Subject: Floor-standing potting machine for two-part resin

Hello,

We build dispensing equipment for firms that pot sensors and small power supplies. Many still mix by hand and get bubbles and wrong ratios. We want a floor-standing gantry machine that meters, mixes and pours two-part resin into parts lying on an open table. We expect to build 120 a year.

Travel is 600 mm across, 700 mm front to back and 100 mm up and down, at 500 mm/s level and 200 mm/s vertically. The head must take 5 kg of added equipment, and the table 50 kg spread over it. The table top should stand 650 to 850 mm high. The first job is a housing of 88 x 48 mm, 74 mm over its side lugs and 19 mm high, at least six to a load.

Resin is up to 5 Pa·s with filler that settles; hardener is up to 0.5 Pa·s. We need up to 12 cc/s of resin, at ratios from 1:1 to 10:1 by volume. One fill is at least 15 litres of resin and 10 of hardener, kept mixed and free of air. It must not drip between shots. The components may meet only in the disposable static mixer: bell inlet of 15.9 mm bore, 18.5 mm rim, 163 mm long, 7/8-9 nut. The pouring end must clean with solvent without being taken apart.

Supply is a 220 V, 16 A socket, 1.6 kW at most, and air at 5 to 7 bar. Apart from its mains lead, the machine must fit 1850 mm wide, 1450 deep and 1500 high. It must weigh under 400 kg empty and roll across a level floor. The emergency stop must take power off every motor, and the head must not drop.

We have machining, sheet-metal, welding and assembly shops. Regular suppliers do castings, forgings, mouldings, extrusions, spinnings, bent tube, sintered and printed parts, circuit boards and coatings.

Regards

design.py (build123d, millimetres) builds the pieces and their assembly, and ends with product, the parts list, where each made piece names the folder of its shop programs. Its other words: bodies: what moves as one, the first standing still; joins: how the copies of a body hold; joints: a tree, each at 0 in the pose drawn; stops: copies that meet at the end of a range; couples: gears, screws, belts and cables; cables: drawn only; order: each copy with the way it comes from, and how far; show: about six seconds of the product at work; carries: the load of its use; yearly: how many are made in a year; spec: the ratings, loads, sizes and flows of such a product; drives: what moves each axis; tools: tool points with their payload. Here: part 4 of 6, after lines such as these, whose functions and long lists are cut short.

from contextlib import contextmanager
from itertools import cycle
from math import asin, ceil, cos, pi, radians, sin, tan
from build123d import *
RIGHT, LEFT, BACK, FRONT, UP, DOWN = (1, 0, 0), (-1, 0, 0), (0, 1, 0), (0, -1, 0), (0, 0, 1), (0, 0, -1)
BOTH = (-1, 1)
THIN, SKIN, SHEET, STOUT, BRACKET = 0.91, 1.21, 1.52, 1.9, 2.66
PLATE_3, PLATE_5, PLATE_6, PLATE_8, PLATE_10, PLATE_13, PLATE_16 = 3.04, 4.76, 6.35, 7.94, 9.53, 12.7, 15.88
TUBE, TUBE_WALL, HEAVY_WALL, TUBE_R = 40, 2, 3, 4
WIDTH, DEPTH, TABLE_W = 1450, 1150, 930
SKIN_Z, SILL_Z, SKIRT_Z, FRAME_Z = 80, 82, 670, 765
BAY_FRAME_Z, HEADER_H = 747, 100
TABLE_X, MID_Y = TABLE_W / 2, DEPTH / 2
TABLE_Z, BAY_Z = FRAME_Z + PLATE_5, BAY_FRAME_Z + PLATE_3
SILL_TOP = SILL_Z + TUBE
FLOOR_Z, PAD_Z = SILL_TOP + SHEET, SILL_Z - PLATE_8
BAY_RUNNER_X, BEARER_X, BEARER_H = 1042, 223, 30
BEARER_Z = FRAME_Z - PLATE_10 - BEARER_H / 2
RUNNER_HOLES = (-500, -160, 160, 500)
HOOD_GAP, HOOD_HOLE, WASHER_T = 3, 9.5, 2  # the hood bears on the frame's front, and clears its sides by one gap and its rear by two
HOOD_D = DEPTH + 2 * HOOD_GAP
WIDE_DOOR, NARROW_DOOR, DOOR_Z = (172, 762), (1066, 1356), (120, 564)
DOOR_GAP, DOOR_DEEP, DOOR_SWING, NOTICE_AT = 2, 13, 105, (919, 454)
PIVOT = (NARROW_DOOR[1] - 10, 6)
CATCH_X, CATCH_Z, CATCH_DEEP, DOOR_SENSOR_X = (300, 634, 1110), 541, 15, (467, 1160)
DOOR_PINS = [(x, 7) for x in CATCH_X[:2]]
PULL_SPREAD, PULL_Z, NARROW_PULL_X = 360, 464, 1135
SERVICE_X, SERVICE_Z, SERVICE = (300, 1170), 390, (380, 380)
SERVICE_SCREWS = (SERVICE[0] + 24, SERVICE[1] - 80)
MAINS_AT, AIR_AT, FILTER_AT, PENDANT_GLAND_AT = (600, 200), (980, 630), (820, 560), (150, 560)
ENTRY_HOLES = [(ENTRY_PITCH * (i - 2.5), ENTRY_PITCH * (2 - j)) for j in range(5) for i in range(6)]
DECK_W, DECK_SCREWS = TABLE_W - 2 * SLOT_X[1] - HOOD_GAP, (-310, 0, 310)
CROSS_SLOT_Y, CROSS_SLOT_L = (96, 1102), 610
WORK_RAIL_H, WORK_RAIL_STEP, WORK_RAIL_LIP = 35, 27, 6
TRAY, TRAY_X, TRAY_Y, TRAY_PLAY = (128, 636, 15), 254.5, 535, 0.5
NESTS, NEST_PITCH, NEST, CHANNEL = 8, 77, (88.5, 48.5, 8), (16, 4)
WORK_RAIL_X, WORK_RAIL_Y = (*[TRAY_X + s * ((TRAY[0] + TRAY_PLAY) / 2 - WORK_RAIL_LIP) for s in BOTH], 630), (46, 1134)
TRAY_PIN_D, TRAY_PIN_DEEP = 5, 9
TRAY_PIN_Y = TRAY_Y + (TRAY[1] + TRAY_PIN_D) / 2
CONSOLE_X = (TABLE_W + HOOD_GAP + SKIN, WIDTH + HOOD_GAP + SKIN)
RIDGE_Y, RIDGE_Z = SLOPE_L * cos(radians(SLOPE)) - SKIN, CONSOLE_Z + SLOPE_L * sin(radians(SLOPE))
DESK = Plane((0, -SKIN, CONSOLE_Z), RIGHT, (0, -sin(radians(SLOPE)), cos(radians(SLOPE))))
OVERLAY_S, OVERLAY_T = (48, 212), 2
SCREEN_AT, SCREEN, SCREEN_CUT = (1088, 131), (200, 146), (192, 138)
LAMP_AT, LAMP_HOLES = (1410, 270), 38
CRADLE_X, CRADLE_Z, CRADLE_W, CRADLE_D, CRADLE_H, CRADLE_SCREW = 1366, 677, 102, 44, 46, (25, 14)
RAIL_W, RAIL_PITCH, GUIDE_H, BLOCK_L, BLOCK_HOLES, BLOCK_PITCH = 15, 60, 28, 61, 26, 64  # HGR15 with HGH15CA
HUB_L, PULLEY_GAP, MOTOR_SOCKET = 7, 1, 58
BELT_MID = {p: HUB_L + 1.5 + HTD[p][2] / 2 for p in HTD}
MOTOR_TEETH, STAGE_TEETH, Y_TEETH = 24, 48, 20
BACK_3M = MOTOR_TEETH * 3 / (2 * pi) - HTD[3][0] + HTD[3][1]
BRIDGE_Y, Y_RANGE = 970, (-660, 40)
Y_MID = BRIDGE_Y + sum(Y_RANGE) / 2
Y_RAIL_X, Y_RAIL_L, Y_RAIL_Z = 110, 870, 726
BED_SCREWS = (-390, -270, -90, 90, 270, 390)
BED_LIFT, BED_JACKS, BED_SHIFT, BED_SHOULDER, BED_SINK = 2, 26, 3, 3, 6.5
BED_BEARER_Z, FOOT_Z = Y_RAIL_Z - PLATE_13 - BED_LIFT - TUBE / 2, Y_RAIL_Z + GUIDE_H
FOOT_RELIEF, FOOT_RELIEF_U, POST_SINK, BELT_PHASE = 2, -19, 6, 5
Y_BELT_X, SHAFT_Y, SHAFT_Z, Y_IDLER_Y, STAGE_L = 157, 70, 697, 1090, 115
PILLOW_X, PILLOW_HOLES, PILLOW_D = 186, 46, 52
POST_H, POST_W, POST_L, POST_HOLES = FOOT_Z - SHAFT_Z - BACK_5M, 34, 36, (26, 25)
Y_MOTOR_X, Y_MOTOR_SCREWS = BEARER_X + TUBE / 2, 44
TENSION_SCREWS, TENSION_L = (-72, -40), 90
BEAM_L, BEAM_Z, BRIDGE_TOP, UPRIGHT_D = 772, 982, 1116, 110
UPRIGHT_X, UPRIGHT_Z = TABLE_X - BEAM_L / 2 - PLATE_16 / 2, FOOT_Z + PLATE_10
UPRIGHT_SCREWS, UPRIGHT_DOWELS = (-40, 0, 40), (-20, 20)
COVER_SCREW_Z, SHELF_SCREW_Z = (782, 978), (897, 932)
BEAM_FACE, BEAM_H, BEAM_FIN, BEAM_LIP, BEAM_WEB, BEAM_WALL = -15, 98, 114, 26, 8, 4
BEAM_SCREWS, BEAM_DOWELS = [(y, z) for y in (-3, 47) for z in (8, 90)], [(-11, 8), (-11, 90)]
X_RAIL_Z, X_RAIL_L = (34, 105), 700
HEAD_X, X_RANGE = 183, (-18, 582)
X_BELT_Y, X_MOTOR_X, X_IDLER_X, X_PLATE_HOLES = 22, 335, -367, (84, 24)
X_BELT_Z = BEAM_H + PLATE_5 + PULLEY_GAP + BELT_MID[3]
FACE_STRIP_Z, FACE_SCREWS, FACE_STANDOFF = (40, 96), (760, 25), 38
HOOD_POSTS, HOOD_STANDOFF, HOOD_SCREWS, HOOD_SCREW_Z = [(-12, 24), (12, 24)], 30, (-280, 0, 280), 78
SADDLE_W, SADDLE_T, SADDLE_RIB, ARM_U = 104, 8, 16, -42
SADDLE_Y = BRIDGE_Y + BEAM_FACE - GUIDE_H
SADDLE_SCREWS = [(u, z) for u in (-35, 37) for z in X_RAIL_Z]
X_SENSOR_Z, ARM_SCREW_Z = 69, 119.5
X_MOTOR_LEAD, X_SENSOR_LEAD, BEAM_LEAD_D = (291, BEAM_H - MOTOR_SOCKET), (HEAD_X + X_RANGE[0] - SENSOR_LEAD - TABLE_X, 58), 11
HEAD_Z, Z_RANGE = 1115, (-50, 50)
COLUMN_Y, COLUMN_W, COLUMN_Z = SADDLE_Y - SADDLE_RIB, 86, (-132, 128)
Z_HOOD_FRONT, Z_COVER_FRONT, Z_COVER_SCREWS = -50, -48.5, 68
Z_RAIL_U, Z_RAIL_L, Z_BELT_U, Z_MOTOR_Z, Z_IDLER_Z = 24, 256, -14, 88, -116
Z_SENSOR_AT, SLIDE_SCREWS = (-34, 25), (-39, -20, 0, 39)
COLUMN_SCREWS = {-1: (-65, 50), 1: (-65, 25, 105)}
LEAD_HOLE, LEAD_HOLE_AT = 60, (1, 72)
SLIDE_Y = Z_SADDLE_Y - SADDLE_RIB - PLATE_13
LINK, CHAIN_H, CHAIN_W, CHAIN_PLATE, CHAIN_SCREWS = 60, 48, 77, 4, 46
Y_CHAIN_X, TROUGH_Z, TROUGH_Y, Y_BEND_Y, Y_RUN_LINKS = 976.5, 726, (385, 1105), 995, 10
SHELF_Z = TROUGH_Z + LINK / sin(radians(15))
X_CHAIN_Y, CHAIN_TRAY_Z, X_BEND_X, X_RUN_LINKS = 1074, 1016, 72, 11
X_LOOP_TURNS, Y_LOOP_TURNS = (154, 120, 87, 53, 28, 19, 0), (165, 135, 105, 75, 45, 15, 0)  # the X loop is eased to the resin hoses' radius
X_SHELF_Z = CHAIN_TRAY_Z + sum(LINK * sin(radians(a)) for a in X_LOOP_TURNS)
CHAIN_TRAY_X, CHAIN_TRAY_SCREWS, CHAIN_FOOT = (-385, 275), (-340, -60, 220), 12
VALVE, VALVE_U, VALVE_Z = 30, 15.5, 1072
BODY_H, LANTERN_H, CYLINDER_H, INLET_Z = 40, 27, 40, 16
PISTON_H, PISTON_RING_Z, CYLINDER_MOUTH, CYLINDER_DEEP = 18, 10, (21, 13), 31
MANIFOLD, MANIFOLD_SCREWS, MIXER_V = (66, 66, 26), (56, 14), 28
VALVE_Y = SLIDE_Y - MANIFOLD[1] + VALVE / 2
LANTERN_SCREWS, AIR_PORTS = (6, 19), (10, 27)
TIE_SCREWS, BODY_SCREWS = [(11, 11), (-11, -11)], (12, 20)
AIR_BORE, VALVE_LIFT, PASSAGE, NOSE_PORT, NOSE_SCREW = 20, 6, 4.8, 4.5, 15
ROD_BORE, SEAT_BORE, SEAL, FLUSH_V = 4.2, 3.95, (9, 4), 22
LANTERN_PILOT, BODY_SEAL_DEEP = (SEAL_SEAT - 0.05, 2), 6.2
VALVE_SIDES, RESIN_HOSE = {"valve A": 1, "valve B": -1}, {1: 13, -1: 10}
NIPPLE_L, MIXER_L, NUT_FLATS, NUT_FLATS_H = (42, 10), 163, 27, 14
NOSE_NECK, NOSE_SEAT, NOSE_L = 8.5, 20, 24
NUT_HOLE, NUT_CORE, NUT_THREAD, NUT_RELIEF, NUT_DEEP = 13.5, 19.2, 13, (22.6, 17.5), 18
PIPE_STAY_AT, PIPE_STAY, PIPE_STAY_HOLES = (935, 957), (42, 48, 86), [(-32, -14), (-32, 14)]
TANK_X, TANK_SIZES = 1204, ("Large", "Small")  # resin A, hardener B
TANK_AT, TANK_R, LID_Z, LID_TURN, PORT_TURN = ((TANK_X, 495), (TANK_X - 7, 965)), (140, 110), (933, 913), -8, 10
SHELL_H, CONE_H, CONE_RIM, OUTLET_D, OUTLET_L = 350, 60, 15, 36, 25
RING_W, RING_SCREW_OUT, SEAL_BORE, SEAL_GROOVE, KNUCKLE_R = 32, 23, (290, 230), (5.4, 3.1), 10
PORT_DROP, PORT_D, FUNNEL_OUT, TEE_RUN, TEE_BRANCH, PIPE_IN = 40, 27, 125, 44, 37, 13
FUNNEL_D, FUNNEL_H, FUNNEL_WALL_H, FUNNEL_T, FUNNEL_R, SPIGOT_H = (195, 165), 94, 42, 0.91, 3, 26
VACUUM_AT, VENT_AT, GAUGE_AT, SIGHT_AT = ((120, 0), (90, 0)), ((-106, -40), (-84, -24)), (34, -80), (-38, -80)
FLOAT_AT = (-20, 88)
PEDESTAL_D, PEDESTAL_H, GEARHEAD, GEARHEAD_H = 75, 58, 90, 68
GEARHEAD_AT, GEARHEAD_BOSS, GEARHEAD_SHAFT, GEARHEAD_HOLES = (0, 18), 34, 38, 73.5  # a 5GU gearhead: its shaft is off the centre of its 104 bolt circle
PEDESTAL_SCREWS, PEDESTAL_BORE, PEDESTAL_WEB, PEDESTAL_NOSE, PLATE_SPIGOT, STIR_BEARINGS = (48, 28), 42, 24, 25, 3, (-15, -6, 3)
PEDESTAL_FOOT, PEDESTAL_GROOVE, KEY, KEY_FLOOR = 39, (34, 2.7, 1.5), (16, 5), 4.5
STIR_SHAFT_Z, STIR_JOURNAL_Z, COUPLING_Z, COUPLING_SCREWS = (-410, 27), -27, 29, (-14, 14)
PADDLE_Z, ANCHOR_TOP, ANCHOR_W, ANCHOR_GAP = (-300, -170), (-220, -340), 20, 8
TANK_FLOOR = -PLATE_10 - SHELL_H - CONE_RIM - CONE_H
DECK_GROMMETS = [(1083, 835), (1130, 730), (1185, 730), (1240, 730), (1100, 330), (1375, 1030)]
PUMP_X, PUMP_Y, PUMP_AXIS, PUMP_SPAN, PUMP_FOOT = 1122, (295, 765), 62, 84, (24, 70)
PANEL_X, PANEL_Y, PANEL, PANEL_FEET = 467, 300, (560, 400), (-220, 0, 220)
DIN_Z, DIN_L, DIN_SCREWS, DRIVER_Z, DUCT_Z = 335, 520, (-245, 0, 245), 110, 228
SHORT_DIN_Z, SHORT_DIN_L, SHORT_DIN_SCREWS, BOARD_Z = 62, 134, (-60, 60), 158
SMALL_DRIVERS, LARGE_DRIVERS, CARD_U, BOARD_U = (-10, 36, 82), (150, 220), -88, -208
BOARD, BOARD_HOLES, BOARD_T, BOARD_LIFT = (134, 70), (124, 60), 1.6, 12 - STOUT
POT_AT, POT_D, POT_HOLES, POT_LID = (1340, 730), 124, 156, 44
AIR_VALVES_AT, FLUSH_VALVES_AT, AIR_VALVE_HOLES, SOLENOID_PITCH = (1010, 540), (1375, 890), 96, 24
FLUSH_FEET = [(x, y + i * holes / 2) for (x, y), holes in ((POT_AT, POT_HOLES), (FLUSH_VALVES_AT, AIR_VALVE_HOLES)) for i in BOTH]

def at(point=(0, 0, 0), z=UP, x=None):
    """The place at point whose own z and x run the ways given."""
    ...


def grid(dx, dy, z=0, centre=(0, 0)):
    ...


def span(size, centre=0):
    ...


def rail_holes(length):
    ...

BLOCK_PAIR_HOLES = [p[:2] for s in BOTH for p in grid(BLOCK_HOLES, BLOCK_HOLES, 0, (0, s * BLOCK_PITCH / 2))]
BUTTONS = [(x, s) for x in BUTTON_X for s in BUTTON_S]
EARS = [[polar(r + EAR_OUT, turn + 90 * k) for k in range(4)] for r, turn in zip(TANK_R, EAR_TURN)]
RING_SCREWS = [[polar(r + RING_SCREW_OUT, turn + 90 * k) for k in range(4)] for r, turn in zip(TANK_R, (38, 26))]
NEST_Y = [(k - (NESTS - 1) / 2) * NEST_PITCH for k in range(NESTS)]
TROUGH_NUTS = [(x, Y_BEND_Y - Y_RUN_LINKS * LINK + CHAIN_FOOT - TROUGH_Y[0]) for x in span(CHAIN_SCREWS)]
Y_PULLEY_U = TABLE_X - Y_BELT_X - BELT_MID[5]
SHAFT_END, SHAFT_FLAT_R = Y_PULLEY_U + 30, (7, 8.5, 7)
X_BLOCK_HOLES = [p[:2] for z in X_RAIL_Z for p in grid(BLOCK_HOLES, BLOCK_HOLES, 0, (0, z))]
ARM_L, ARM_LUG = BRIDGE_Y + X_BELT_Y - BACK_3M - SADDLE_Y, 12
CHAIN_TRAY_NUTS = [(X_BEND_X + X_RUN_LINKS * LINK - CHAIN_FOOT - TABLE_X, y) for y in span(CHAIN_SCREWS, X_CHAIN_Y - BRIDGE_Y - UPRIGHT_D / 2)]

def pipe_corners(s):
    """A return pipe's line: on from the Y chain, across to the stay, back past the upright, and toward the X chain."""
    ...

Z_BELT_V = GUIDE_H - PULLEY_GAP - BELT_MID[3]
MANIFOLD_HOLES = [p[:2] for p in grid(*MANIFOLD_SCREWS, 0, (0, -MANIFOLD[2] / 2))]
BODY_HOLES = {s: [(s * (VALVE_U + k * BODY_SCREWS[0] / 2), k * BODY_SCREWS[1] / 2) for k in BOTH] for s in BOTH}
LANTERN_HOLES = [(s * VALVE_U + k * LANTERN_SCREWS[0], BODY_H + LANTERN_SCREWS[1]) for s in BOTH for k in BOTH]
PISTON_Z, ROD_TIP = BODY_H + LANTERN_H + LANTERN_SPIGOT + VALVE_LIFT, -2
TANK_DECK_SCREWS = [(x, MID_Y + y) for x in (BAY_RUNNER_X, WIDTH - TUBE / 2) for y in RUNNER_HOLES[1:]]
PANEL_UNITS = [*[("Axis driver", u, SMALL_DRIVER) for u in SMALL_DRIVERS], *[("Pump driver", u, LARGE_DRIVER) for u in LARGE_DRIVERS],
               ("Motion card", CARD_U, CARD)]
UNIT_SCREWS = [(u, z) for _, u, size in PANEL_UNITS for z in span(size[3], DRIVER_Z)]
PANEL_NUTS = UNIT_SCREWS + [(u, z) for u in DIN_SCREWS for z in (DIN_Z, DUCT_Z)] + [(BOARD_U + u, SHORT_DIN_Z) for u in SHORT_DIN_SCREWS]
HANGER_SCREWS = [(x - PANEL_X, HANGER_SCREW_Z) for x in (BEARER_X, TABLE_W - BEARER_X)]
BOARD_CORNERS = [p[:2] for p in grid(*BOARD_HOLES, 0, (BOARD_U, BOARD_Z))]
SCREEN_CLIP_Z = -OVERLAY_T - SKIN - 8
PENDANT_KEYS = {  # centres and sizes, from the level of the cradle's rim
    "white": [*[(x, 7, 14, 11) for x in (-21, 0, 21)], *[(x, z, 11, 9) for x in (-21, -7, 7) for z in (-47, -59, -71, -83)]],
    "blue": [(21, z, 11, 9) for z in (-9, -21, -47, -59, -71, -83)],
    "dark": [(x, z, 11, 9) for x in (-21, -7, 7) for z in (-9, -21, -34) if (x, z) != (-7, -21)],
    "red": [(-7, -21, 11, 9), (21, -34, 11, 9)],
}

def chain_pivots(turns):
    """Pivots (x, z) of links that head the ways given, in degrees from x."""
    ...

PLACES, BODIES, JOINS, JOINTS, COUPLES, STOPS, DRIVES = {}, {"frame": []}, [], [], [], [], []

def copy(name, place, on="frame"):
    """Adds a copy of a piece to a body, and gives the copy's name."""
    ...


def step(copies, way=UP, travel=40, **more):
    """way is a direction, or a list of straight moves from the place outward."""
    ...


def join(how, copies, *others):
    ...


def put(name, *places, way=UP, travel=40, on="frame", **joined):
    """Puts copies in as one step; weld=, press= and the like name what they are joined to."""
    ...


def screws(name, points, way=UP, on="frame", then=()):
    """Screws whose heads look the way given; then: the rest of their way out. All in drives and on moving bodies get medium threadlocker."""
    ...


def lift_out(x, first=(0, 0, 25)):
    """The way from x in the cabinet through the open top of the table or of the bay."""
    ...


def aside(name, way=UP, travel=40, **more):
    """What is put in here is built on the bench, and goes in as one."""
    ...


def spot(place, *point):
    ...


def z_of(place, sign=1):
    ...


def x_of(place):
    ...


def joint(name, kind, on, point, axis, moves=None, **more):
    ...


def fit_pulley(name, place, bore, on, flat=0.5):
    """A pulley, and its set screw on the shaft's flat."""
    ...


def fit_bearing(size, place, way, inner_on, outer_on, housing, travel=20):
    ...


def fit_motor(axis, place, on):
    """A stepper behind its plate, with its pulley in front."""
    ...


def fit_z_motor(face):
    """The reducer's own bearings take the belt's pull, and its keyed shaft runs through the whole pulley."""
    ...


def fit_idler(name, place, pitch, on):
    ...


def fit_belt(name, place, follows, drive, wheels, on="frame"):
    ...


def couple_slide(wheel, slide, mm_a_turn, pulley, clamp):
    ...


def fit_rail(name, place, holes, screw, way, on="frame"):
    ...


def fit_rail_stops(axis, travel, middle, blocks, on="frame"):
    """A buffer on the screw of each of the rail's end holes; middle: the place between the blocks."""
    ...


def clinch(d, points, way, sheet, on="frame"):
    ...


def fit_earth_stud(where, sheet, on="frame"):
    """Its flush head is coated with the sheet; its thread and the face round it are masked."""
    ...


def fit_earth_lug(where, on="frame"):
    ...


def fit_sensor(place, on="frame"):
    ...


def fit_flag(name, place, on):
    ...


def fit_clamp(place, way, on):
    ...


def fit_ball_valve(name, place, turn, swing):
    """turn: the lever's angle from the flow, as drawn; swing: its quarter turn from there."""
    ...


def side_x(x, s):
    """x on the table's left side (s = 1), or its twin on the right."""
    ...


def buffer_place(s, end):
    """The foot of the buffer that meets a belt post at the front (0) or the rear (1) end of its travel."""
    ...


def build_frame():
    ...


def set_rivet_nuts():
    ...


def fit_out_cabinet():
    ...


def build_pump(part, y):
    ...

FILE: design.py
DIN_SIZES = {  # width, height and depth
    "Breaker": (36, 86, 78), "Safety relay": (45, 99, 114), "Drive supply": (86, 125, 129), "Logic supply": (40, 125, 113), "PLC": (130, 90, 80),
    "Relay block": (54, 80, 70), "Fuse block": (36, 70, 58), "Terminal block": (60, 60, 48), "Contactor": (45, 82, 90), "Brake timer": (18, 90, 65),
}
DIN_UNITS = [
    *[(name, u, DIN_Z) for name, u in (("Breaker", -238), ("Safety relay", -195), ("Drive supply", -124), ("Logic supply", -55), ("PLC", 35),
                                       ("Relay block", 130), ("Fuse block", 177), ("Terminal block", 227))],
    *[(name, BOARD_U + u, SHORT_DIN_Z) for name, u in (("Contactor", -33), ("Contactor", 13), ("Brake timer", 46))],
]
MOTOR_FUSE = {"stirrer A": 1, "stirrer B": 2, "vacuum pump": 3}  # poles of the fuse block: T1.6 A, T1.6 A and T5 A; pole 0 is the logic supply's T2 A
MOTOR_RELAY = {"vacuum pump": 0, "stirrer A": 2, "stirrer B": 4}  # poles of the relay block, fed above and switched below; the next pole above is the 24 V input
MOTOR_OUTPUT = {"vacuum pump": 6, "stirrer A": 7, "stirrer B": 8}  # poles of the PLC
SOLENOID_OUTPUTS, PRESSURE_INPUTS = (7, 8, 9, 10), (5, 6)  # lower poles of the PLC: valve A, valve B, solvent and purge air; pumps A and B
HOME_INPUTS = (4, 5, 6)  # lower poles of the motion card: Y, X and Z
DOOR_INPUTS, SWITCHED_POLE = (2, 4), 2  # poles of the safety relay: wide and narrow door above, the switched 24 V below


def on_panel(u, z, out=0):
    return (PANEL_X + u, PANEL_Y - out, FLOOR_Z + z)


def build_backplate():
    with aside("backplate", FRONT, 380):
        plate = put("Backplate", on_panel(0, 0))
        clinch(4, [on_panel(*p, -STOUT) for p in PANEL_NUTS], BACK, plate)
        put("Board standoff", *[at(on_panel(*p, -STOUT), FRONT) for p in BOARD_CORNERS], way=BACK, travel=14, press=plate)
        fit_earth_stud("backplate", plate)
        rail = put("DIN rail", at(on_panel(0, DIN_Z), FRONT), way=FRONT)
        screws("Button screw M4x6", [on_panel(u, DIN_Z, 1) for u in DIN_SCREWS], FRONT)
        short_rail = put("Short DIN rail", at(on_panel(BOARD_U, SHORT_DIN_Z), FRONT), way=FRONT)
        screws("Button screw M4x6", [on_panel(BOARD_U + u, SHORT_DIN_Z, 1) for u in SHORT_DIN_SCREWS], FRONT)
        put("Wire duct", at(on_panel(0, DUCT_Z), FRONT), way=FRONT)
        screws("Button screw M4x6", [on_panel(u, DUCT_Z, 2) for u in DIN_SCREWS], FRONT)
        fit_earth_lug("backplate")
        for name, u, z in DIN_UNITS:
            put(name, at(on_panel(u, z), FRONT), way=FRONT, travel=10, snap=rail if z == DIN_Z else short_rail)
        for name, u, _ in PANEL_UNITS:
            put(name, at(on_panel(u, DRIVER_Z), FRONT), way=FRONT)
        screws("Button screw M4x8", [on_panel(u, z, 3) for u, z in UNIT_SCREWS], FRONT)
        put("Interface board", at(on_panel(BOARD_U, BOARD_Z, BOARD_LIFT), FRONT), way=FRONT)
        screws("Button screw M3x6", [on_panel(*p, BOARD_LIFT + BOARD_T) for p in BOARD_CORNERS], FRONT)
    put("Wide washer", *[at(on_panel(*p), FRONT) for p in HANGER_SCREWS], way=FRONT, travel=PANEL_Y + 20)
    screws("Button screw M5x16", [on_panel(*p, WASHER_T) for p in HANGER_SCREWS], FRONT, then=[(0, -PANEL_Y, 0)])
    for u in PANEL_FEET:
        screws("Button screw M5x8", [on_panel(u, STOUT, -35)], then=[(0, 60, 0), (-u, 20, 0), (0, 0, FRAME_Z)])


def build_y_axis():
    joint("Y", "slide", "frame", (TABLE_X, BRIDGE_Y, Y_RAIL_Z), BACK, "bridge", range=Y_RANGE)
    fit_sensor(at((BEARER_X - TUBE / 2, BRIDGE_Y + Y_RANGE[1], BEARER_Z), LEFT))
    swung_down = {"at": (TABLE_X - SHAFT_END, SHAFT_Y, SHAFT_Z - 22), "axis": BACK, "angle": 52}
    with aside("cross shaft", [(0, 40, 0), (110, 0, 0), (0, 0, FRAME_Z)], turn=swung_down):
        shaft = put("Cross shaft", at((TABLE_X, SHAFT_Y, SHAFT_Z), RIGHT, UP), on="Y shaft")
        stage = fit_pulley("Stage pulley", at((Y_MOTOR_X - PULLEY_GAP, SHAFT_Y, SHAFT_Z), LEFT, UP), 18, "Y shaft")
        pulleys = {}
        for s, side in ((1, "left"), (-1, "right")):
            seat = at((side_x(PILLOW_X + PLATE_16 / 2, s), SHAFT_Y, SHAFT_Z), (s, 0, 0))
            with aside(f"{side} pillow block", (-s, 0, 0), 60):
                ring = fit_bearing(6002, seat * Pos(0, 0, -9), (s, 0, 0), "Y shaft", "frame", put("Pillow block", seat))
            join("press", [ring], *shaft)
            pulleys[s] = fit_pulley("Y pulley", at((TABLE_X - s * Y_PULLEY_U, SHAFT_Y, SHAFT_Z), (-s, 0, 0), UP), 15, "Y shaft")
    screws("Cap screw M6x65", [(side_x(PILLOW_X, s), TUBE + PILLOW_D, z) for s in BOTH for z in span(PILLOW_HOLES, SHAFT_Z)], BACK)
    motor_y = SHAFT_Y + STAGE_L
    with aside("Y drive", [(45, 0, 0), (0, 0, 120)]):
        put("Y motor plate", (Y_MOTOR_X, motor_y, SHAFT_Z))
        motor, pinion = fit_motor("Y", at((Y_MOTOR_X + PLATE_5, motor_y, SHAFT_Z), LEFT, UP), "frame")
    screws("Cap screw M5x16", [(Y_MOTOR_X + PLATE_5, y, BEARER_Z) for y in span(Y_MOTOR_SCREWS, motor_y)], RIGHT)
    couple_slide("Y shaft", "Y", 5 * Y_TEETH, "Y pulley-1", "Wide belt clamp-1")
    joint("Y shaft", "hinge", "frame", (TABLE_X, SHAFT_Y, SHAFT_Z), LEFT)
    # The stage belt is slipped over the shaft before the pillow blocks are bolted on, but is listed here
    fit_belt("Stage belt", at((Y_MOTOR_X - PULLEY_GAP - BELT_MID[3], SHAFT_Y, SHAFT_Z), LEFT), "Y motor", "Y shaft", [pinion, stage])
    DRIVES.append({"joint": "Y", "by": motor, "rated": 150, "peak": 210, "speed": 500})
    for s, side in ((1, "left"), (-1, "right")):
        x, inward = side_x(Y_RAIL_X, s), (s, 0, 0)
        plate = at((x + s * TUBE / 2, Y_IDLER_Y, SHAFT_Z), inward)
        put("Tension plate", plate, way=lift_out(x, z_of(plate, 20)))
        screws("Button screw M6x20", [spot(plate, u, 0, PLATE_6) for u in TENSION_SCREWS], inward, then=lift_out(x, z_of(plate, 20)))
        screws("Cap screw M5x20", [spot(plate, -TENSION_L - 20, 0, 5)], FRONT)
        idler = fit_idler(f"Y idler {side}", plate * Pos(0, 0, PLATE_6), 5, "frame")
        fit_belt("Y belt", at((side_x(Y_BELT_X, s), SHAFT_Y, SHAFT_Z), LEFT), f"Y idler {side}", "Y shaft", [idler, pulleys[s]])
        with aside(f"{side} rail bed"):  # the left is set to a straight edge and the right is clocked from it, to 0.02 mm, before the rails go on
            put("Rail bed", (x, Y_MID, Y_RAIL_Z))
            put("Set screw M6x12", *[(u, Y_MID + y, BED_BEARER_Z + TUBE / 2 + 12) for u in span(BED_JACKS, x) for y in BED_SCREWS])
        screws("Cap screw M6x25", [(x, Y_MID + y, Y_RAIL_Z - BED_SINK) for y in BED_SCREWS])
        fit_rail("Y rail", at((x, Y_MID, Y_RAIL_Z), x=BACK), rail_holes(Y_RAIL_L), "Cap screw M4x20", UP)
        for y in span(BLOCK_PITCH, BRIDGE_Y)[::-1]:
            put("Guide block", at((x, y, Y_RAIL_Z), x=BACK), way=[(0, 185 - y, 0), (0, 0, 60)], on="bridge")
        for k, end in enumerate(Y_RANGE):
            buffer = put("Bridge buffer", buffer_place(s, k), way=[z_of(buffer_place(s, k), 10), (0, 0, 50)])
            STOPS.append({"joint": "Y", "at": end, "between": ["Belt post-1" if s > 0 else "Belt post-2", *buffer]})


def on_desk(x, s, out=0):
    return Location(DESK) * Pos(x, s, out)


def build_hood():
    out, behind = z_of(on_desk(0, 0)), z_of(on_desk(0, 0), -1)
    for x, runner in ((TUBE / 2, "Top runner-1"), (TABLE_W - TUBE / 2, "Runner-5")):  # the foam is drawn as the ledges squeeze it
        put("Ledge seal", (x, MID_Y, FRAME_Z), glue=[runner])
    with aside("hood", [(0, -HOOD_GAP, 0), (0, 0, 120)]):  # TIG welded at its corners
        fascia = put("Fascia", (0, 0, SKIRT_Z))
        sides = put("Right skirt", (WIDTH + HOOD_GAP, 0, SKIRT_Z), way=RIGHT, weld=fascia)
        put("Console cheek", (CONSOLE_X[0], 0, SKIRT_Z), way=LEFT, weld=fascia)
        sides += put("Left ledge", (0, MID_Y, TABLE_Z), way=BACK, weld=fascia)
        sides += put("Right ledge", at((TABLE_W, MID_Y, TABLE_Z), x=LEFT), way=LEFT, weld=[*fascia, "Console cheek-1"])
        put("Rear skirt", (0, HOOD_D, SKIRT_Z), way=BACK, weld=sides)
        with aside("trough", RIGHT):
            trough = put("Chain trough", (Y_CHAIN_X, TROUGH_Y[0], TROUGH_Z))
            clinch(4, [(Y_CHAIN_X + x, TROUGH_Y[0] + y, TROUGH_Z - STOUT) for x, y in TROUGH_NUTS], DOWN, trough)
            fit_earth_stud("hood", trough)
        join("weld", trough, sides[-1])
        fit_earth_lug("hood")
        put("Desk overlay", on_desk(CONSOLE_X[0], 0), way=out)
        screen = on_desk(*SCREEN_AT, OVERLAY_T)
        panel = step([copy("Touch panel", screen), copy("Panel glass", screen)], out)
        join("glue", panel[:1], panel[1])
        for x, y, z in grid(120, SCREEN_CUT[1] - 1, SCREEN_CLIP_Z):
            clip = screen * Pos(x, y, z) * Rot(0, 0, 180 * (y < 0))
            put("Panel clip", clip, way=[tuple(clip.y_axis.direction * 12), z_of(clip, -40), (0, 0, -200)], clamp=panel[:1])
        for centre, colour in zip(BUTTONS, ("Green", "Red", "Yellow", "Stop")):  # the caps push in, but have no joints
            plate, button = on_desk(*centre, OVERLAY_T), on_desk(*centre, OVERLAY_T + 0.8)
            step([copy("Legend plate", plate), copy("Legend tag", plate)], out)
            step([copy(f"{colour} button", button), copy(f"{colour} cap", button)], out, 45)
            put("Button nut", on_desk(*centre, -SKIN - 5), way=behind)
        lamp = (*LAMP_AT, RIDGE_Z)
        step([copy("Lamp stand", lamp), copy("Lamp lens", lamp)])
        screws("Button screw M4x10", grid(LAMP_HOLES, LAMP_HOLES, RIDGE_Z + 4, LAMP_AT))
        put("Nut M4", *[at(p, DOWN) for p in grid(LAMP_HOLES, LAMP_HOLES, RIDGE_Z - SKIN, LAMP_AT)], way=DOWN, travel=8)
    put("Pendant cradle", (CRADLE_X, -SKIN, CRADLE_Z), way=FRONT)
    holes = [(CRADLE_X + s * CRADLE_SCREW[0], CRADLE_Z + CRADLE_SCREW[1]) for s in BOTH]
    screws("Button screw M4x8", [(x, -SKIN - BRACKET, z) for x, z in holes], FRONT)
    put("Nut M4", *[at((x, 0, z), BACK) for x, z in holes], way=[(0, 60, 0), (-100, 0, -250), (0, -120, 0)])
    for x, z, s in ((0, FRAME_Z, -1), (WIDTH, BAY_FRAME_Z, 1)):
        seats = [at((x, MID_Y + y, z - TUBE / 2), (s, 0, 0)) for y in RUNNER_HOLES]
        for seat, y in zip(seats, RUNNER_HOLES):  # each shim is picked to suit its gap, and pushed up from inside
            put("Hood shim", seat, way=[(0, 0, -35), (-60 * s, 0, 0), *lift_out(x - 60 * s, (0, -y, -100))])
        put("Wide washer", *[seat * Pos(0, 0, HOOD_GAP + SKIN) for seat in seats], way=(s, 0, 0))
        screws("Button screw M5x20", [spot(seat, 0, 0, HOOD_GAP + SKIN + WASHER_T) for seat in seats], (s, 0, 0))


def on_beam(x, y, z):
    return (TABLE_X + x, BRIDGE_Y + y, BEAM_Z + z)


def build_beam():
    put("Beam", on_beam(0, 0, 0), on="bridge")
    for name, (x, z) in (("Plug grommet", X_MOTOR_LEAD), ("Beam grommet", X_SENSOR_LEAD)):
        put(name, at(on_beam(x, UPRIGHT_D / 2, z), BACK), way=BACK, on="bridge")
    for z in X_RAIL_Z:
        fit_rail("X rail", at(on_beam(0, BEAM_FACE, z), FRONT), rail_holes(X_RAIL_L), "Cap screw M4x16", [(0, 0, 5), (0, -60, 0)], "bridge")
    fit_sensor(at((HEAD_X + X_RANGE[0], BRIDGE_Y + BEAM_FACE, BEAM_Z + X_SENSOR_Z), FRONT, LEFT), "bridge")
    with aside("saddle", RIGHT, 740):
        put("X saddle", (HEAD_X, SADDLE_Y, BEAM_Z), on="carriage")
        fit_flag("Short flag", at((HEAD_X, SADDLE_Y, BEAM_Z + X_SENSOR_Z), BACK), "carriage")
        put("Guide block", *[at((HEAD_X, BRIDGE_Y + BEAM_FACE, BEAM_Z + z), FRONT) for z in X_RAIL_Z], way=BACK, on="carriage")
        screws("Cap screw M4x8", [(HEAD_X + u, SADDLE_Y - SADDLE_T + 4, BEAM_Z + z) for u, z in X_BLOCK_HOLES], FRONT, "carriage")
        put("Belt arm", (HEAD_X + ARM_U, SADDLE_Y, BEAM_Z + ARM_SCREW_Z), way=BACK, on="carriage")
        screws("Cap screw M3x12", [(x, SADDLE_Y - SADDLE_T + 3.5, BEAM_Z + ARM_SCREW_Z) for x in span(9, HEAD_X + ARM_U)], FRONT, "carriage")
    face = at(on_beam(X_MOTOR_X, X_BELT_Y, BEAM_H))
    with aside("X drive", travel=90):
        put("X motor plate", face, on="bridge")
        motor, pulley = fit_motor("X", face, "bridge")
    screws("Cap screw M4x10", [spot(face, *p) for p in grid(*X_PLATE_HOLES, PLATE_5)], on="bridge")
    idler = fit_idler("X idler", at(on_beam(X_IDLER_X, X_BELT_Y, BEAM_H)), 3, "bridge")
    couple_slide("X motor", "X", 3 * MOTOR_TEETH, pulley, "Narrow belt clamp-1")
    fit_belt("X belt", at(on_beam(X_MOTOR_X, X_BELT_Y, X_BELT_Z), x=LEFT), "X idler", "X motor", [idler, pulley], "bridge")
    fit_clamp(at((HEAD_X + ARM_U, SADDLE_Y + ARM_L, BEAM_Z + X_BELT_Z), BACK), [(0, 3, 0), (0, 0, 40)], "carriage")
    DRIVES.append({"joint": "X", "by": motor, "rated": 105, "peak": 150, "speed": 500})
    put("Hood standoff", *[spot(face, *p, PLATE_5) for p in HOOD_POSTS], travel=6, on="bridge")

def build_bridge():
    joint("X", "slide", "bridge", (HEAD_X, BRIDGE_Y + BEAM_FACE, BEAM_Z + X_SENSOR_Z), RIGHT, "carriage", range=X_RANGE)
    for s, side in ((1, "left"), (-1, "right")):
        x, belt, foot = side_x(UPRIGHT_X, s), (side_x(Y_BELT_X, s), BRIDGE_Y), at((side_x(Y_RAIL_X, s), BRIDGE_Y, FOOT_Z), x=(s, 0, 0))
        put("Wide belt clamp", (*belt, FOOT_Z - POST_H), way=[(2 * s, 0, -5), (150 * s, 0, 0)], on="bridge")
        with aside(f"{side} leg", travel=70):
            put("Foot plate", foot, on="bridge")
            upright = put("Upright", (x, BRIDGE_Y, UPRIGHT_Z), on="bridge")
            put("Dowel 5x16", *[(x, BRIDGE_Y + y, UPRIGHT_Z - 7) for y in UPRIGHT_DOWELS], way=DOWN, on="bridge", press=upright)
            screws("Flat screw M6x20", [(x, BRIDGE_Y + y, FOOT_Z + FOOT_RELIEF) for y in UPRIGHT_SCREWS], DOWN, "bridge")
            put("Belt post", at((*belt, FOOT_Z), x=(s, 0, 0)), way=DOWN, on="bridge")
            if s > 0:
                fit_flag("Short flag", at((belt[0] + POST_W / 2, BRIDGE_Y, BEARER_Z), RIGHT, FRONT), "bridge")
        screws("Cap screw M4x10", [spot(foot, *p, PLATE_10 - 4) for p in BLOCK_PAIR_HOLES], on="bridge")
        screws("Cap screw M4x50", grid(*POST_HOLES, UPRIGHT_Z - POST_SINK, belt), on="bridge")
    with aside("beam", travel=150):
        build_beam()
    for s, side, end in zip((1, -1), ("Left", "Right"), X_RANGE):
        x = side_x(UPRIGHT_X, s)
        put("Dowel 4x24", *[at((x - s * PLATE_16 / 2, BRIDGE_Y + y, BEAM_Z + z), (s, 0, 0)) for y, z in BEAM_DOWELS], way=(-s, 0, 0), on="bridge", press=["Beam-1"])
        screws("Button screw M6x25", [(x - s * PLATE_16 / 2, BRIDGE_Y + y, BEAM_Z + z) for y, z in BEAM_SCREWS], (-s, 0, 0), "bridge")
        stop = put("Saddle stop", at((x + s * PLATE_16 / 2, SADDLE_Y - 2, BEAM_Z + sum(FACE_STRIP_Z) / 2), (s, 0, 0)), way=[(10 * s, 0, 0), (0, -40, 0)], on="bridge")
        STOPS.append({"joint": "X", "at": end, "between": ["X saddle-1", *stop]})
        put(f"{side} upright cover", (x, BRIDGE_Y, UPRIGHT_Z), travel=370, on="bridge")
        for k in BOTH:
            screws("Button screw M3x6", [(x, BRIDGE_Y + k * UPRIGHT_D / 2, z) for z in COVER_SCREW_Z], (0, k, 0), "bridge")
    strip = at(on_beam(0, BEAM_FACE - FACE_STANDOFF, sum(FACE_STRIP_Z) / 2), FRONT)
    put("Strip standoff", *[strip * Pos(p) for p in grid(*FACE_SCREWS, -FACE_STANDOFF)], way=FRONT, travel=8, on="bridge")
    put("Beam face strip", strip, way=FRONT, on="bridge")
    screws("Button screw M3x6", [spot(strip, *p) for p in grid(*FACE_SCREWS, STOUT)], FRONT, "bridge")
    with aside("beam hood", travel=80):
        hood = put("Beam hood", on_beam(0, 0, 0), on="bridge")
        put("Belt guard", on_beam(0, 0, BEAM_H + PLATE_5 + HOOD_STANDOFF), way=DOWN, on="bridge", glue=hood)
    screws("Button screw M4x6", [on_beam(x, UPRIGHT_D / 2 + SKIN, HOOD_SCREW_Z) for x in HOOD_SCREWS], BACK, "bridge")
    screws("Button screw M4x6", [on_beam(X_MOTOR_X + x, X_BELT_Y + y, BEAM_H + PLATE_5 + HOOD_STANDOFF + SKIN) for x, y in HOOD_POSTS], on="bridge")
    rear = BRIDGE_Y + UPRIGHT_D / 2
    with aside("chain tray", BACK):
        tray = put("Chain tray", (TABLE_X, rear, CHAIN_TRAY_Z), on="bridge")
        clinch(4, [(TABLE_X + x, rear + y, CHAIN_TRAY_Z - STOUT) for x, y in CHAIN_TRAY_NUTS], DOWN, tray, "bridge")
    screws("Button screw M4x6", [(TABLE_X + x, rear + STOUT, CHAIN_TRAY_Z - 14) for x in CHAIN_TRAY_SCREWS], BACK, "bridge")
    put("Chain shelf", (side_x(UPRIGHT_X, -1), rear, SHELF_Z), way=BACK, travel=100, on="bridge")
    screws("Cap screw M5x16", [(side_x(UPRIGHT_X, -1), rear + PLATE_6, z) for z in SHELF_SCREW_Z], BACK, "bridge")


def on_column(u, z, out=0):
    return (HEAD_X + u, COLUMN_Y - PLATE_10 - out, HEAD_Z + z)


def build_z_axis():
    origin = (HEAD_X, COLUMN_Y, HEAD_Z)
    joint("Z", "slide", "carriage", on_column(Z_RAIL_U, 0), UP, "head", range=Z_RANGE)
    put("Z base", origin, way=FRONT, on="carriage")
    screws("Cap screw M4x16", [on_column(u, BEAM_Z + z - HEAD_Z, -4.5) for u, z in SADDLE_SCREWS], FRONT, "carriage")
    motor, pulley = fit_z_motor(at(on_column(Z_BELT_U, Z_MOTOR_Z, -PLATE_10), FRONT, DOWN))
    fit_rail("Z rail", at(on_column(Z_RAIL_U, 0), FRONT, UP), rail_holes(Z_RAIL_L)[1:-1], "Cap screw M4x16", FRONT, "carriage")
    blocks = [put("Guide block", at(on_column(Z_RAIL_U, z), FRONT, UP), travel=200, on="head")[0] for z in span(BLOCK_PITCH)]
    fit_rail_stops("Z", Z_RANGE, at(on_column(Z_RAIL_U, 0), FRONT, UP), blocks, "carriage")
    fit_sensor(at(on_column(*Z_SENSOR_AT), FRONT, UP), "carriage")
    idler = fit_idler("Z idler", at(on_column(Z_BELT_U, Z_IDLER_Z), FRONT), 3, "carriage")
    fit_belt("Z belt", at(on_column(Z_BELT_U, Z_MOTOR_Z, GUIDE_H - Z_BELT_V), FRONT, DOWN), "Z idler", "Z shaft", [idler, pulley], "carriage")
    DRIVES.append({"joint": "Z", "by": motor, "rated": 180, "peak": 250, "speed": 200, "brake": True})  # set by the belt; the motor gives 280 N at full speed
    put("Z saddle", on_column(0, 0, GUIDE_H), way=FRONT, on="head")
    screws("Cap screw M4x8", [on_column(Z_RAIL_U + u, z, GUIDE_H + SADDLE_T - 4) for u, z in BLOCK_PAIR_HOLES], FRONT, "head")
    fit_clamp(at(on_column(Z_BELT_U + BACK_3M, 0, GUIDE_H - Z_BELT_V), LEFT, DOWN), FRONT, "head")
    put("Z cover", origin, way=FRONT, travel=60, on="carriage")
    for z, s in zip(COLUMN_Z, BOTH):
        screws("Button screw M3x6", [on_column(u, z + s * SKIN, -PLATE_10 / 2) for u in span(Z_COVER_SCREWS)], (0, 0, s), "carriage")
    put("Z hood", origin, way=FRONT, travel=60, on="carriage")
    side = COLUMN_W / 2 + SKIN
    screws("Button screw M4x8", [on_column(-side, z, -PLATE_10 / 2) for z in COLUMN_SCREWS[-1]], LEFT, "carriage")
    screws("Button screw M4x8", [on_column(side, COLUMN_SCREWS[1][0], -PLATE_10 / 2)], RIGHT, "carriage")
    put("Chain bracket", origin, way=RIGHT, travel=90, on="carriage")
    screws("Button screw M4x12", [on_column(side + PLATE_5, z, -PLATE_10 / 2) for z in COLUMN_SCREWS[1][1:]], RIGHT, "carriage")
    put("Column grommet", (HEAD_X + LEAD_HOLE_AT[0], COLUMN_Y + LEAD_HOLE_AT[1], X_SHELF_Z), travel=10, on="carriage")
    with aside("slide", FRONT):
        put("Slide plate", (HEAD_X, SLIDE_Y, HEAD_Z), on="head")
        fit_flag("Long flag", at(on_column(Z_SENSOR_AT[0], Z_SENSOR_AT[1] - Z_RANGE[1], GUIDE_H + SADDLE_RIB), BACK, UP), "head")
    screws("Cap screw M4x16", [(HEAD_X + Z_RAIL_U, SLIDE_Y + 5.5, HEAD_Z + z) for z in SLIDE_SCREWS], FRONT, "head")


def on_valve(u, v, z):
    return (HEAD_X + u, VALVE_Y + v, VALVE_Z + z)


def air_port(s, z):
    return at(on_valve(s * VALVE_U, -VALVE / 2, BODY_H + LANTERN_H + z), FRONT, (s * sin(radians(38)), 0, cos(radians(38))))


def inlet_u(s):
    return s * (VALVE_U + VALVE / 2 + NIPPLE_L[s > 0] + RESIN_HOSE[s] / 2 + 3)


def flush_port(s):
    return at(on_valve(s * VALVE_U, FLUSH_V, 0), x=(s, 0, 0))


def build_valve(name, s):
    u, neck = s * VALVE_U, BODY_H + LANTERN_H
    level = lambda z: on_valve(u, 0, z)
    body = put("Valve body", at(level(0), x=(s, 0, 0)), on="head")
    put("Valve seat", level(0), way=DOWN, on="head", press=body)
    put("Rod seal", level(BODY_H - BODY_SEAL_DEEP), on="head", press=body)
    lantern = put("Valve lantern", level(BODY_H), travel=50, on="head")
    put("Rod seal", level(neck + 2), on="head", press=lantern)
    put("Cylinder O-ring", level(neck + 0.58), on="head")
    with aside(f"{name} rod", travel=80):
        put("Valve rod", level(0), on=name)
        piston = put("Piston", level(PISTON_Z), on=name)  # screwed on with threadlocker
        put("Piston O-ring", level(PISTON_Z + PISTON_RING_Z), on=name)
    cylinder = put("Valve cylinder", level(neck), on="head")
    screws("Cap screw M4x75", [on_valve(u + x, y, neck + CYLINDER_H) for x, y in TIE_SCREWS], on="head")
    with aside(f"{name} stop"):  # the screw is set by hand and locked by its nut, but has no joint
        stop = put("Stop screw", level(PISTON_Z + PISTON_H), on="head")
        put("Thin nut M6", level(neck + CYLINDER_H), way=DOWN, on="head")
        put("Stop O-ring", level(neck + CYLINDER_H - 0.4), way=DOWN, on="head")
    for port in (air_port(s, z) for z in AIR_PORTS):
        step([copy("Air elbow", port, "head"), copy("Elbow collar", port * at((14, 0, 11), RIGHT), "head")], FRONT, 20)
    put("Long nipple" if s < 0 else "Short nipple", at(on_valve(u + s * VALVE / 2, 0, INLET_Z), (s, 0, 0)), way=(s, 0, 0), on="head")
    put("Check elbow" if s < 0 else "Large check elbow", at(on_valve(inlet_u(s), 0, INLET_Z), x=(s, 0, 0)), way=(s, 0, 0), on="head")
    put("Body O-ring", level(0.58), way=DOWN, on="head")
    joint(name, "slide", "head", level(PISTON_Z), UP, range=(-VALVE_LIFT, 0))
    STOPS.append({"joint": name, "at": -VALVE_LIFT, "between": piston + lantern})
    STOPS.append({"joint": name, "at": 0, "between": piston + stop})
    DRIVES.append({"joint": name, "by": cylinder + piston, "rated": 150, "peak": 210, "speed": 60})


def build_head():
    w, d, h = MANIFOLD
    with aside("dispense valve", FRONT):
        put("Manifold", on_valve(0, 0, 0), on="head")
        screws("Set screw M6x6", [on_valve(s * VALVE_U, d - VALVE / 2 - 0.5, -h / 2) for s in BOTH], BACK, "head")  # plugs, set in sealant
        for s in BOTH:
            screws("Set screw M6x6", [on_valve(s * (w / 2 - 0.5), MIXER_V, -h / 2)], (s, 0, 0), "head")
            put("Flush elbow", flush_port(s), on="head")
        for name, s in VALVE_SIDES.items():
            with aside(name):
                build_valve(name, s)
            screws("Cap screw M4x30", [on_valve(*p, 4.5 - h) for p in BODY_HOLES[s]], DOWN, "head")
        put("Nose O-ring", *[on_valve(s * NOSE_PORT, MIXER_V, 0.4 - h) for s in BOTH], way=DOWN, on="head")
        put("Nose", on_valve(0, MIXER_V, -h), way=DOWN, on="head")
        screws("Flat screw M3x10", [on_valve(0, MIXER_V + s * NOSE_SCREW, -h - 4) for s in BOTH], DOWN, "head")
    screws("Cap screw M4x70", [on_valve(u, 4 - VALVE / 2, z) for u, z in MANIFOLD_HOLES], FRONT, "head")
    put("Valve spacer", on_valve(0, VALVE / 2, LANTERN_HOLES[0][1]), travel=100, on="head")
    screws("Cap screw M4x75", [on_valve(u, -VALVE / 2, z) for u, z in LANTERN_HOLES], FRONT, "head")
    with aside("mixer", DOWN, 25):
        put("Mixer nut", on_valve(0, MIXER_V, NUT_DEEP - 6 - h - NOSE_SEAT), on="head")
        put("Mixer", on_valve(0, MIXER_V, -h - NOSE_SEAT), travel=190, on="head")


def build_table():
    with aside("deck", [(0, 0, 15), (0, -1200, 0)]):
        put("Deck", (TABLE_X, MID_Y, FRAME_Z))
        rails = put("Left work rail", (WORK_RAIL_X[0], 0, TABLE_Z)) + put("Right work rail", *[(x, 0, TABLE_Z) for x in WORK_RAIL_X[1:]])
        bolts = [(x, y) for x in WORK_RAIL_X for y in CROSS_SLOT_Y]  # slackened, the rails slide across, but have no joints
        screws("Cap screw M4x35", [(*p, TABLE_Z + WORK_RAIL_STEP - 4.5) for p in bolts])
        put("T nut", *[(*p, FRAME_Z) for p in bolts], way=DOWN, travel=12)
        for x, rail in zip(WORK_RAIL_X, rails):  # the tray is pushed back against these pins
            put("Dowel 5x16", (x, TRAY_PIN_Y, TABLE_Z + WORK_RAIL_STEP - TRAY_PIN_DEEP), press=[rail])
    screws("Flat screw M5x16", [(TABLE_X + x, y, TABLE_Z) for x in DECK_SCREWS for y in span(DEPTH - TUBE, MID_Y)])
    x, z = TRAY_X, TABLE_Z + WORK_RAIL_STEP
    tray = put("Work tray", (x, TRAY_Y, z), way=[(0, 0, 12), (0, -300, 0)], rests=rails[:2])
    put("Workpiece", *[(x, TRAY_Y + y, z + TRAY[2] - NEST[2]) for y in NEST_Y], travel=15, rests=tray)


Y_BEND = at((Y_CHAIN_X, Y_BEND_Y, TROUGH_Z + CHAIN_H / 2), x=FRONT)
X_BEND = at((X_BEND_X, X_CHAIN_Y, CHAIN_TRAY_Z + CHAIN_H / 2))


def lay_chain(axis, bend, links, turns, fixed, moving):
    step([copy(f"{axis} chain run", bend, fixed), copy(f"{axis} chain loop", bend, moving), copy(f"{axis} chain caps", bend, moving)],
         [(0, 0, 30), tuple(bend.y_axis.direction * 150)])
    for end, on in ((Vector(links * LINK, 0), fixed), (chain_pivots(turns)[-1], moving)):
        screws("Button screw M4x8", [spot(bend, end.X - CHAIN_FOOT, y, end.Y - CHAIN_H / 2 + 4) for y in span(CHAIN_SCREWS)], on=on)


PIPE_MOUTHS = {s: (at(pipe_corners(s)[0], BACK), at(pipe_corners(s)[-1], LEFT)) for s in BOTH}


def fit_return_pipes():
    (x, y), sizes = PIPE_STAY_AT, {-1: "Small", 1: "Large"}
    with aside("return pipes", travel=180):  # TIG welded, with argon in the pipes
        stay = put("Pipe stay", (x, y, SHELF_Z), on="bridge")
        pipes = {s: put(f"{size} return pipe", pipe_corners(s)[0], way=[(20 * s, 0, 0), (0, 0, 100)], on="bridge", weld=stay) for s, size in sizes.items()}
    seats = [(x + u, y + v) for u, v in PIPE_STAY_HOLES]
    put("Wide washer", *[(*p, SHELF_Z + PLATE_3) for p in seats], on="bridge")
    screws("Cap screw M5x12", [(*p, SHELF_Z + PLATE_3 + WASHER_T) for p in seats], on="bridge")
    for s, size in sizes.items():
        for mouth in PIPE_MOUTHS[s]:  # the nut swages the cutting ring onto the pipe
            put(f"{size} hose end", mouth, way=z_of(mouth), travel=20, on="bridge", crimp=pipes[s])


FLUSH_VALVES = at((*FLUSH_VALVES_AT, BAY_Z), x=FRONT)


def fit_tank_deck():
    with aside("tank deck"):
        deck = put("Tank deck", (TANK_X, 0, BAY_Z))
        clinch(6, [(x + u, y + v, BAY_FRAME_Z) for (x, y), ring in zip(TANK_AT, RING_SCREWS) for u, v, _ in ring], DOWN, deck)
        clinch(5, [(*p, BAY_FRAME_Z) for p in FLUSH_FEET], DOWN, deck)
        fit_earth_stud("tank deck", deck)
        fit_earth_lug("tank deck")
    screws("Button screw M5x16", [(*p, BAY_Z) for p in TANK_DECK_SCREWS])
    put("Grommet", *[(*p, BAY_Z) for p in DECK_GROMMETS], travel=10)
    put("Solvent pot", at((*POT_AT, BAY_Z), x=FRONT), travel=170)  # it is filled, and vents, in the open air; no solvent line enters the cabinet
    put("Flush valves", FLUSH_VALVES)
    screws("Cap screw M5x12", [(*p, BAY_Z + 5) for p in FLUSH_FEET])


LIDS = [Pos(*centre, z) * Rot(0, 0, LID_TURN) for centre, z in zip(TANK_AT, LID_Z)]


def build_lid(k, part, lid):
    """The fittings go in first, while there is room to turn them."""
    name, turned_left = f"stirrer {part}", lid * Rot(0, 0, 180)
    put(f"{TANK_SIZES[k]} tank lid", lid)
    put("Hose tail", fit_ball_valve(f"vacuum valve {part}", lid * at((*VACUUM_AT[k], 0), x=FRONT), *((-90, 90) if part == "A" else (0, -90))) * Rot(0, 0, 90), travel=16)
    put("Sight glass", lid * Pos(*SIGHT_AT))
    for centre, turn, shut, fitting in ((GAUGE_AT, 0, 0, "Vacuum gauge"), (VENT_AT[k], 90, 90, "Vent fitting")):
        cock = lid * Pos(*centre) * Rot(0, 0, turn)  # its handle turns a quarter turn, but has no joint
        step([copy("Air cock", cock), copy("Cock handle", cock * at((-15, 0, 14), LEFT, FRONT) * Rot(0, 0, shut))], travel=12)
        put(fitting, cock * Pos(0, 0, 30), travel=12)
    put("Float switch", lid * Pos(*FLOAT_AT, -PLATE_10), way=DOWN)
    put("Pedestal O-ring", lid * Pos(0, 0, -PEDESTAL_GROOVE[2] / 2))
    with aside(f"pedestal {part}", travel=150):
        pedestal = put("Pedestal", turned_left)
        put("Lip seal", lid * Pos(0, 0, 0.5 - PEDESTAL_NOSE), way=DOWN, press=pedestal)
        rings = [fit_bearing(6002, lid * Pos(0, 0, z), UP, name, "frame", pedestal, 80) for z in STIR_BEARINGS[:2]]
    screws("Cap screw M6x20", [spot(lid, *p) for p in grid(PEDESTAL_FOOT, PEDESTAL_FOOT, -PLATE_10)], DOWN)
    with aside(name, DOWN, 360):
        shaft = put("Stirrer shaft", turned_left, on=name)
        put(f"{TANK_SIZES[k]} anchor", lid, way=DOWN, on=name, weld=shaft)
        for paddle in [lid * Pos(0, 0, z) * Rot(0, 0, turn + a) for z, turn in zip(PADDLE_Z, (90, 0)) for a in (0, 180)]:
            put("Paddle", paddle, way=x_of(paddle), travel=20, on=name, weld=shaft)
    join("press", rings, *shaft)
    put("Shim ring", lid * Pos(0, 0, STIR_BEARINGS[2]), travel=60, on=name)
    put("Key", turned_left * Pos(KEY_FLOOR, 0, COUPLING_Z + COUPLING_SCREWS[0]), way=[tuple(Vector(x_of(turned_left)) * 4), (0, 0, 60)], on=name)
    put("Stirrer coupling", turned_left * Pos(0, 0, COUPLING_Z), travel=60, on=name)
    put("Gearhead plate", lid * Pos(0, 0, PEDESTAL_H))
    face = Pos(0, 0, PEDESTAL_H + PLATE_10)
    screws("Flat screw M6x20", [spot(lid * face, *p) for p in grid(*PEDESTAL_SCREWS)])
    motor = step([copy("Gearmotor", lid * face), copy("Gearmotor shaft", turned_left * face, name)])
    for corner in grid(GEARHEAD_HOLES, GEARHEAD_HOLES, GEARHEAD_H, GEARHEAD_AT):
        screws("Cap screw M6x75", [spot(lid * face, *corner)])
    put("Set screw M5x10", *[lid * at((-KEY_FLOOR - KEY[1] - 10, 0, COUPLING_Z + z), LEFT) for z in COUPLING_SCREWS], way=x_of(turned_left), on=name)
    joint(name, "hinge", "frame", lid.position, UP)
    DRIVES.append({"joint": name, "by": motor, "rated": 10, "peak": 15, "speed": 270})


def build_tank(k, part):
    top, lid = Pos(LIDS[k].position), LIDS[k]
    port, bottom = top * Rot(0, 0, PORT_TURN), top * Pos(0, 0, TANK_FLOOR)
    tee = port * Pos(TANK_R[k] + FUNNEL_OUT, 0, -PORT_DROP)
    with aside(f"tank {part}", travel=520):
        shell = put(f"{TANK_SIZES[k]} tank shell", port * Pos(0, 0, -PLATE_10))
        flange = put(f"{TANK_SIZES[k]} tank flange", lid * Pos(0, 0, -PLATE_10), weld=shell)
        join("weld", screws("Cap screw M10x25", [spot(lid, x, y, -PLATE_10 - PLATE_6) for x, y, _ in EARS[k]], DOWN), *flange)
        pipe = put("Tank port", tee * at((-TEE_RUN, 0, 0), LEFT), way=x_of(port), weld=shell)
        stay = put(f"{TANK_SIZES[k]} port stay", port * Pos(TANK_R[k] + RING_W - 7, 0, -PORT_DROP), way=DOWN, weld=pipe)
        put(f"{TANK_SIZES[k]} tank ring", (*TANK_AT[k], BAY_Z), way=DOWN, travel=220, weld=shell + stay)
        cone = put(f"{TANK_SIZES[k]} tank bottom", bottom, way=DOWN, weld=shell)
        put("Tank outlet", bottom, way=DOWN, weld=cone)
        drain = fit_ball_valve(f"drain valve {part}", bottom * at((0, 0, -OUTLET_L), DOWN, LEFT), 0, 90)
        put("Strainer", drain, way=DOWN, travel=16)
        put("Hose tail", drain * Pos(0, 0, 60), way=DOWN, travel=16)
    for x, y, _ in RING_SCREWS[k]:
        screws("Button screw M6x12", [spot(top, x, y, BAY_Z + PLATE_5 - LID_Z[k])])
    put(f"{TANK_SIZES[k]} lid O-ring", lid * Pos(0, 0, -PLATE_10 - SEAL_GROOVE[1] / 2))
    with aside(f"lid {part}", travel=440):
        build_lid(k, part, lid)
    put("Nut M10", *[lid * Pos(p) for p in EARS[k]], travel=15)  # only a spanner opens the lid over its stirrer
    put("Port lock nut", tee * at((-TEE_RUN, 0, 0), LEFT), way=x_of(port), travel=25)  # run back, then tightened on the upright tee to 60 N m
    put("Tee", tee, way=x_of(port), travel=16)
    fit_ball_valve(f"suction valve {part}", tee * at((TEE_RUN, 0, 0), RIGHT, UP), *((0, -90), (-90, 90))[k])
    mouth = fit_ball_valve(f"funnel valve {part}", tee * Pos(0, 0, TEE_BRANCH) * Rot(0, 0, (90, 135)[k]), 90, 90)
    with aside(f"funnel {part}", travel=16):
        spigot = put("Funnel spigot", mouth)
        put(f"{TANK_SIZES[k]} funnel", mouth * Pos(0, 0, SPIGOT_H), weld=spigot)


PLUG = at((MAINS_AT[0], DEPTH + 160, 18), BACK)
PENDANT = at((CRADLE_X, -6.5, CRADLE_Z + CRADLE_H), FRONT)


def fit_door_sensors():
    for x in DOOR_SENSOR_X:
        with aside(f"door sensor at {x}", FRONT, 60):  # its nuts set it 2 mm from the door
            put("Door sensor", at((x, 2, CATCH_Z), BACK))
            put("Sensor nut", at((x, CATCH_DEEP, CATCH_Z), FRONT), way=FRONT)
        put("Sensor nut", at((x, CATCH_DEEP + SHEET, CATCH_Z), BACK), way=[(0, 45, 0), (0, 0, -60), (0, -100, 0)])


def hang_door(name, x, on="frame", way=FRONT, **more):
    with aside(name.lower(), way, **more):
        door = put(name, at((x, -SKIN, sum(DOOR_Z) / 2), BACK), on=on)
        fit_earth_stud(name.lower(), door, on)
        fit_earth_lug(name.lower(), on)
    return door


def close_cabinet():
    middle = sum(DOOR_Z) / 2
    door = hang_door("Narrow door", sum(NARROW_DOOR) / 2, "door")
    put("Door pull", at((NARROW_PULL_X, -SKIN, middle), FRONT, UP), way=FRONT, on="door", snap=door)
    put("Nylon washer", (*PIVOT, SILL_TOP), (*PIVOT, DOOR_Z[1] - DOOR_GAP - 1), way=FRONT)
    put("Dowel 5x50", (*PIVOT, SILL_Z), travel=55, press=["Door sill-1"])
    put("Dowel 5x16", (*PIVOT, DOOR_Z[1] - 11), way=[(0, 0, 20), (0, 60, 0), (0, 0, -160), (0, DEPTH, 0)], press=["Pivot lug-1"])
    joint("door", "hinge", "frame", (*PIVOT, middle), UP, range=(0, DOOR_SWING))
    STOPS.append({"joint": "door", "at": 0, "between": [*door, "Door magnet-3"]})  # the magnet also holds it shut
    put("Dowel 5x50", *[(*p, SILL_Z) for p in DOOR_PINS], way=[(0, 0, 55), (0, -40, 0)], press=["Front sill-1"])
    tipped_out = {"at": (TABLE_X, TUBE_R, SILL_TOP), "axis": RIGHT, "angle": 4}  # it tips off its magnets and lifts off its pins, but has no joint
    door = hang_door("Wide door", sum(WIDE_DOOR) / 2, way=[(0, 0, 12), (0, -40, 0)], turn=tipped_out)
    join("magnet", door, "Door magnet-1", "Door magnet-2")
    put("Door pull", *[at((x, -SKIN, PULL_Z), FRONT) for x in span(PULL_SPREAD, sum(WIDE_DOOR) / 2)], way=FRONT, snap=door)
    parts = ["case", "display", "handle", "plug", *[f"{colour} keys" for colour in PENDANT_KEYS]]
    join("rests", step([copy(f"Pendant {part}", PENDANT) for part in parts], travel=160)[:1], "Pendant cradle-1")
    put("Notice plate", at((NOTICE_AT[0], -SKIN, NOTICE_AT[1]), FRONT), way=FRONT, glue=["Front skin-1"])
    for x in SERVICE_X:
        cover = at((x, DEPTH + SKIN, SERVICE_Z), BACK)
        put("Service cover", cover, way=BACK)
        screws("Button screw M4x6", [spot(cover, *p) for p in grid(*SERVICE_SCREWS, SKIN)], BACK)


build_frame()
set_rivet_nuts()
fit_out_cabinet()
build_pump("A", PUMP_Y[0])
build_pump("B", PUMP_Y[1])
build_y_axis()
build_backplate()
build_hood()
build_bridge()
build_z_axis()
build_head()
build_table()
lay_chain("Y", Y_BEND, Y_RUN_LINKS, Y_LOOP_TURNS, "frame", "bridge")
lay_chain("X", X_BEND, X_RUN_LINKS, X_LOOP_TURNS, "bridge", "carriage")
fit_return_pipes()
fit_tank_deck()
build_tank(0, "A")
build_tank(1, "B")
fit_door_sensors()
close_cabinet()
put("Mains plug", PLUG, way=BACK)


# ================================================================ Cables and hoses

CABLES = []
SHEATH, WIRE, BRAID, AIR_TUBE, CLEAR_HOSE = "black rubber", "#2a4fa8 plastic", "#b9bcbd plastic", "#eceeee plastic", "#b4b9c8 plastic"
EARTH_WIRE, SUPPLY_TUBE = "#8fb82a plastic", "#3f7fe0 plastic"
DUCT_LANES = cycle([(DUCT_Z + z, out) for out in (9, 16, 23, 30, 37) for z in (-17, -10, -3, 4, 11, 18)])
ENTRY_LANES = iter(ENTRY_HOLES)
DRY_X, TRUNK_X, RISER_Y, LEAD_BEND = 790, 916, 345, 40


def point(body, place, way):
    return [body, [round(v, 2) for v in Vector(place)], [round(v, 4) for v in Vector(way).normalized()]]


def lay(body, corners, r):
    """A cable's points along straight runs, with bends of radius r at the corners."""
    corners = [Vector(c) for c in corners]
    ways = [(b - a).normalized() for a, b in zip(corners, corners[1:])]
    points = [point(body, corners[0], ways[0])]
    for corner, a, b in zip(corners[1:], ways, ways[1:]):
        back = r * tan(radians(a.get_angle(b)) / 2)
        points += [point(body, corner - a * back, a), point(body, corner + b * back, b)]
    return points + [point(body, corners[-1], ways[-1])]
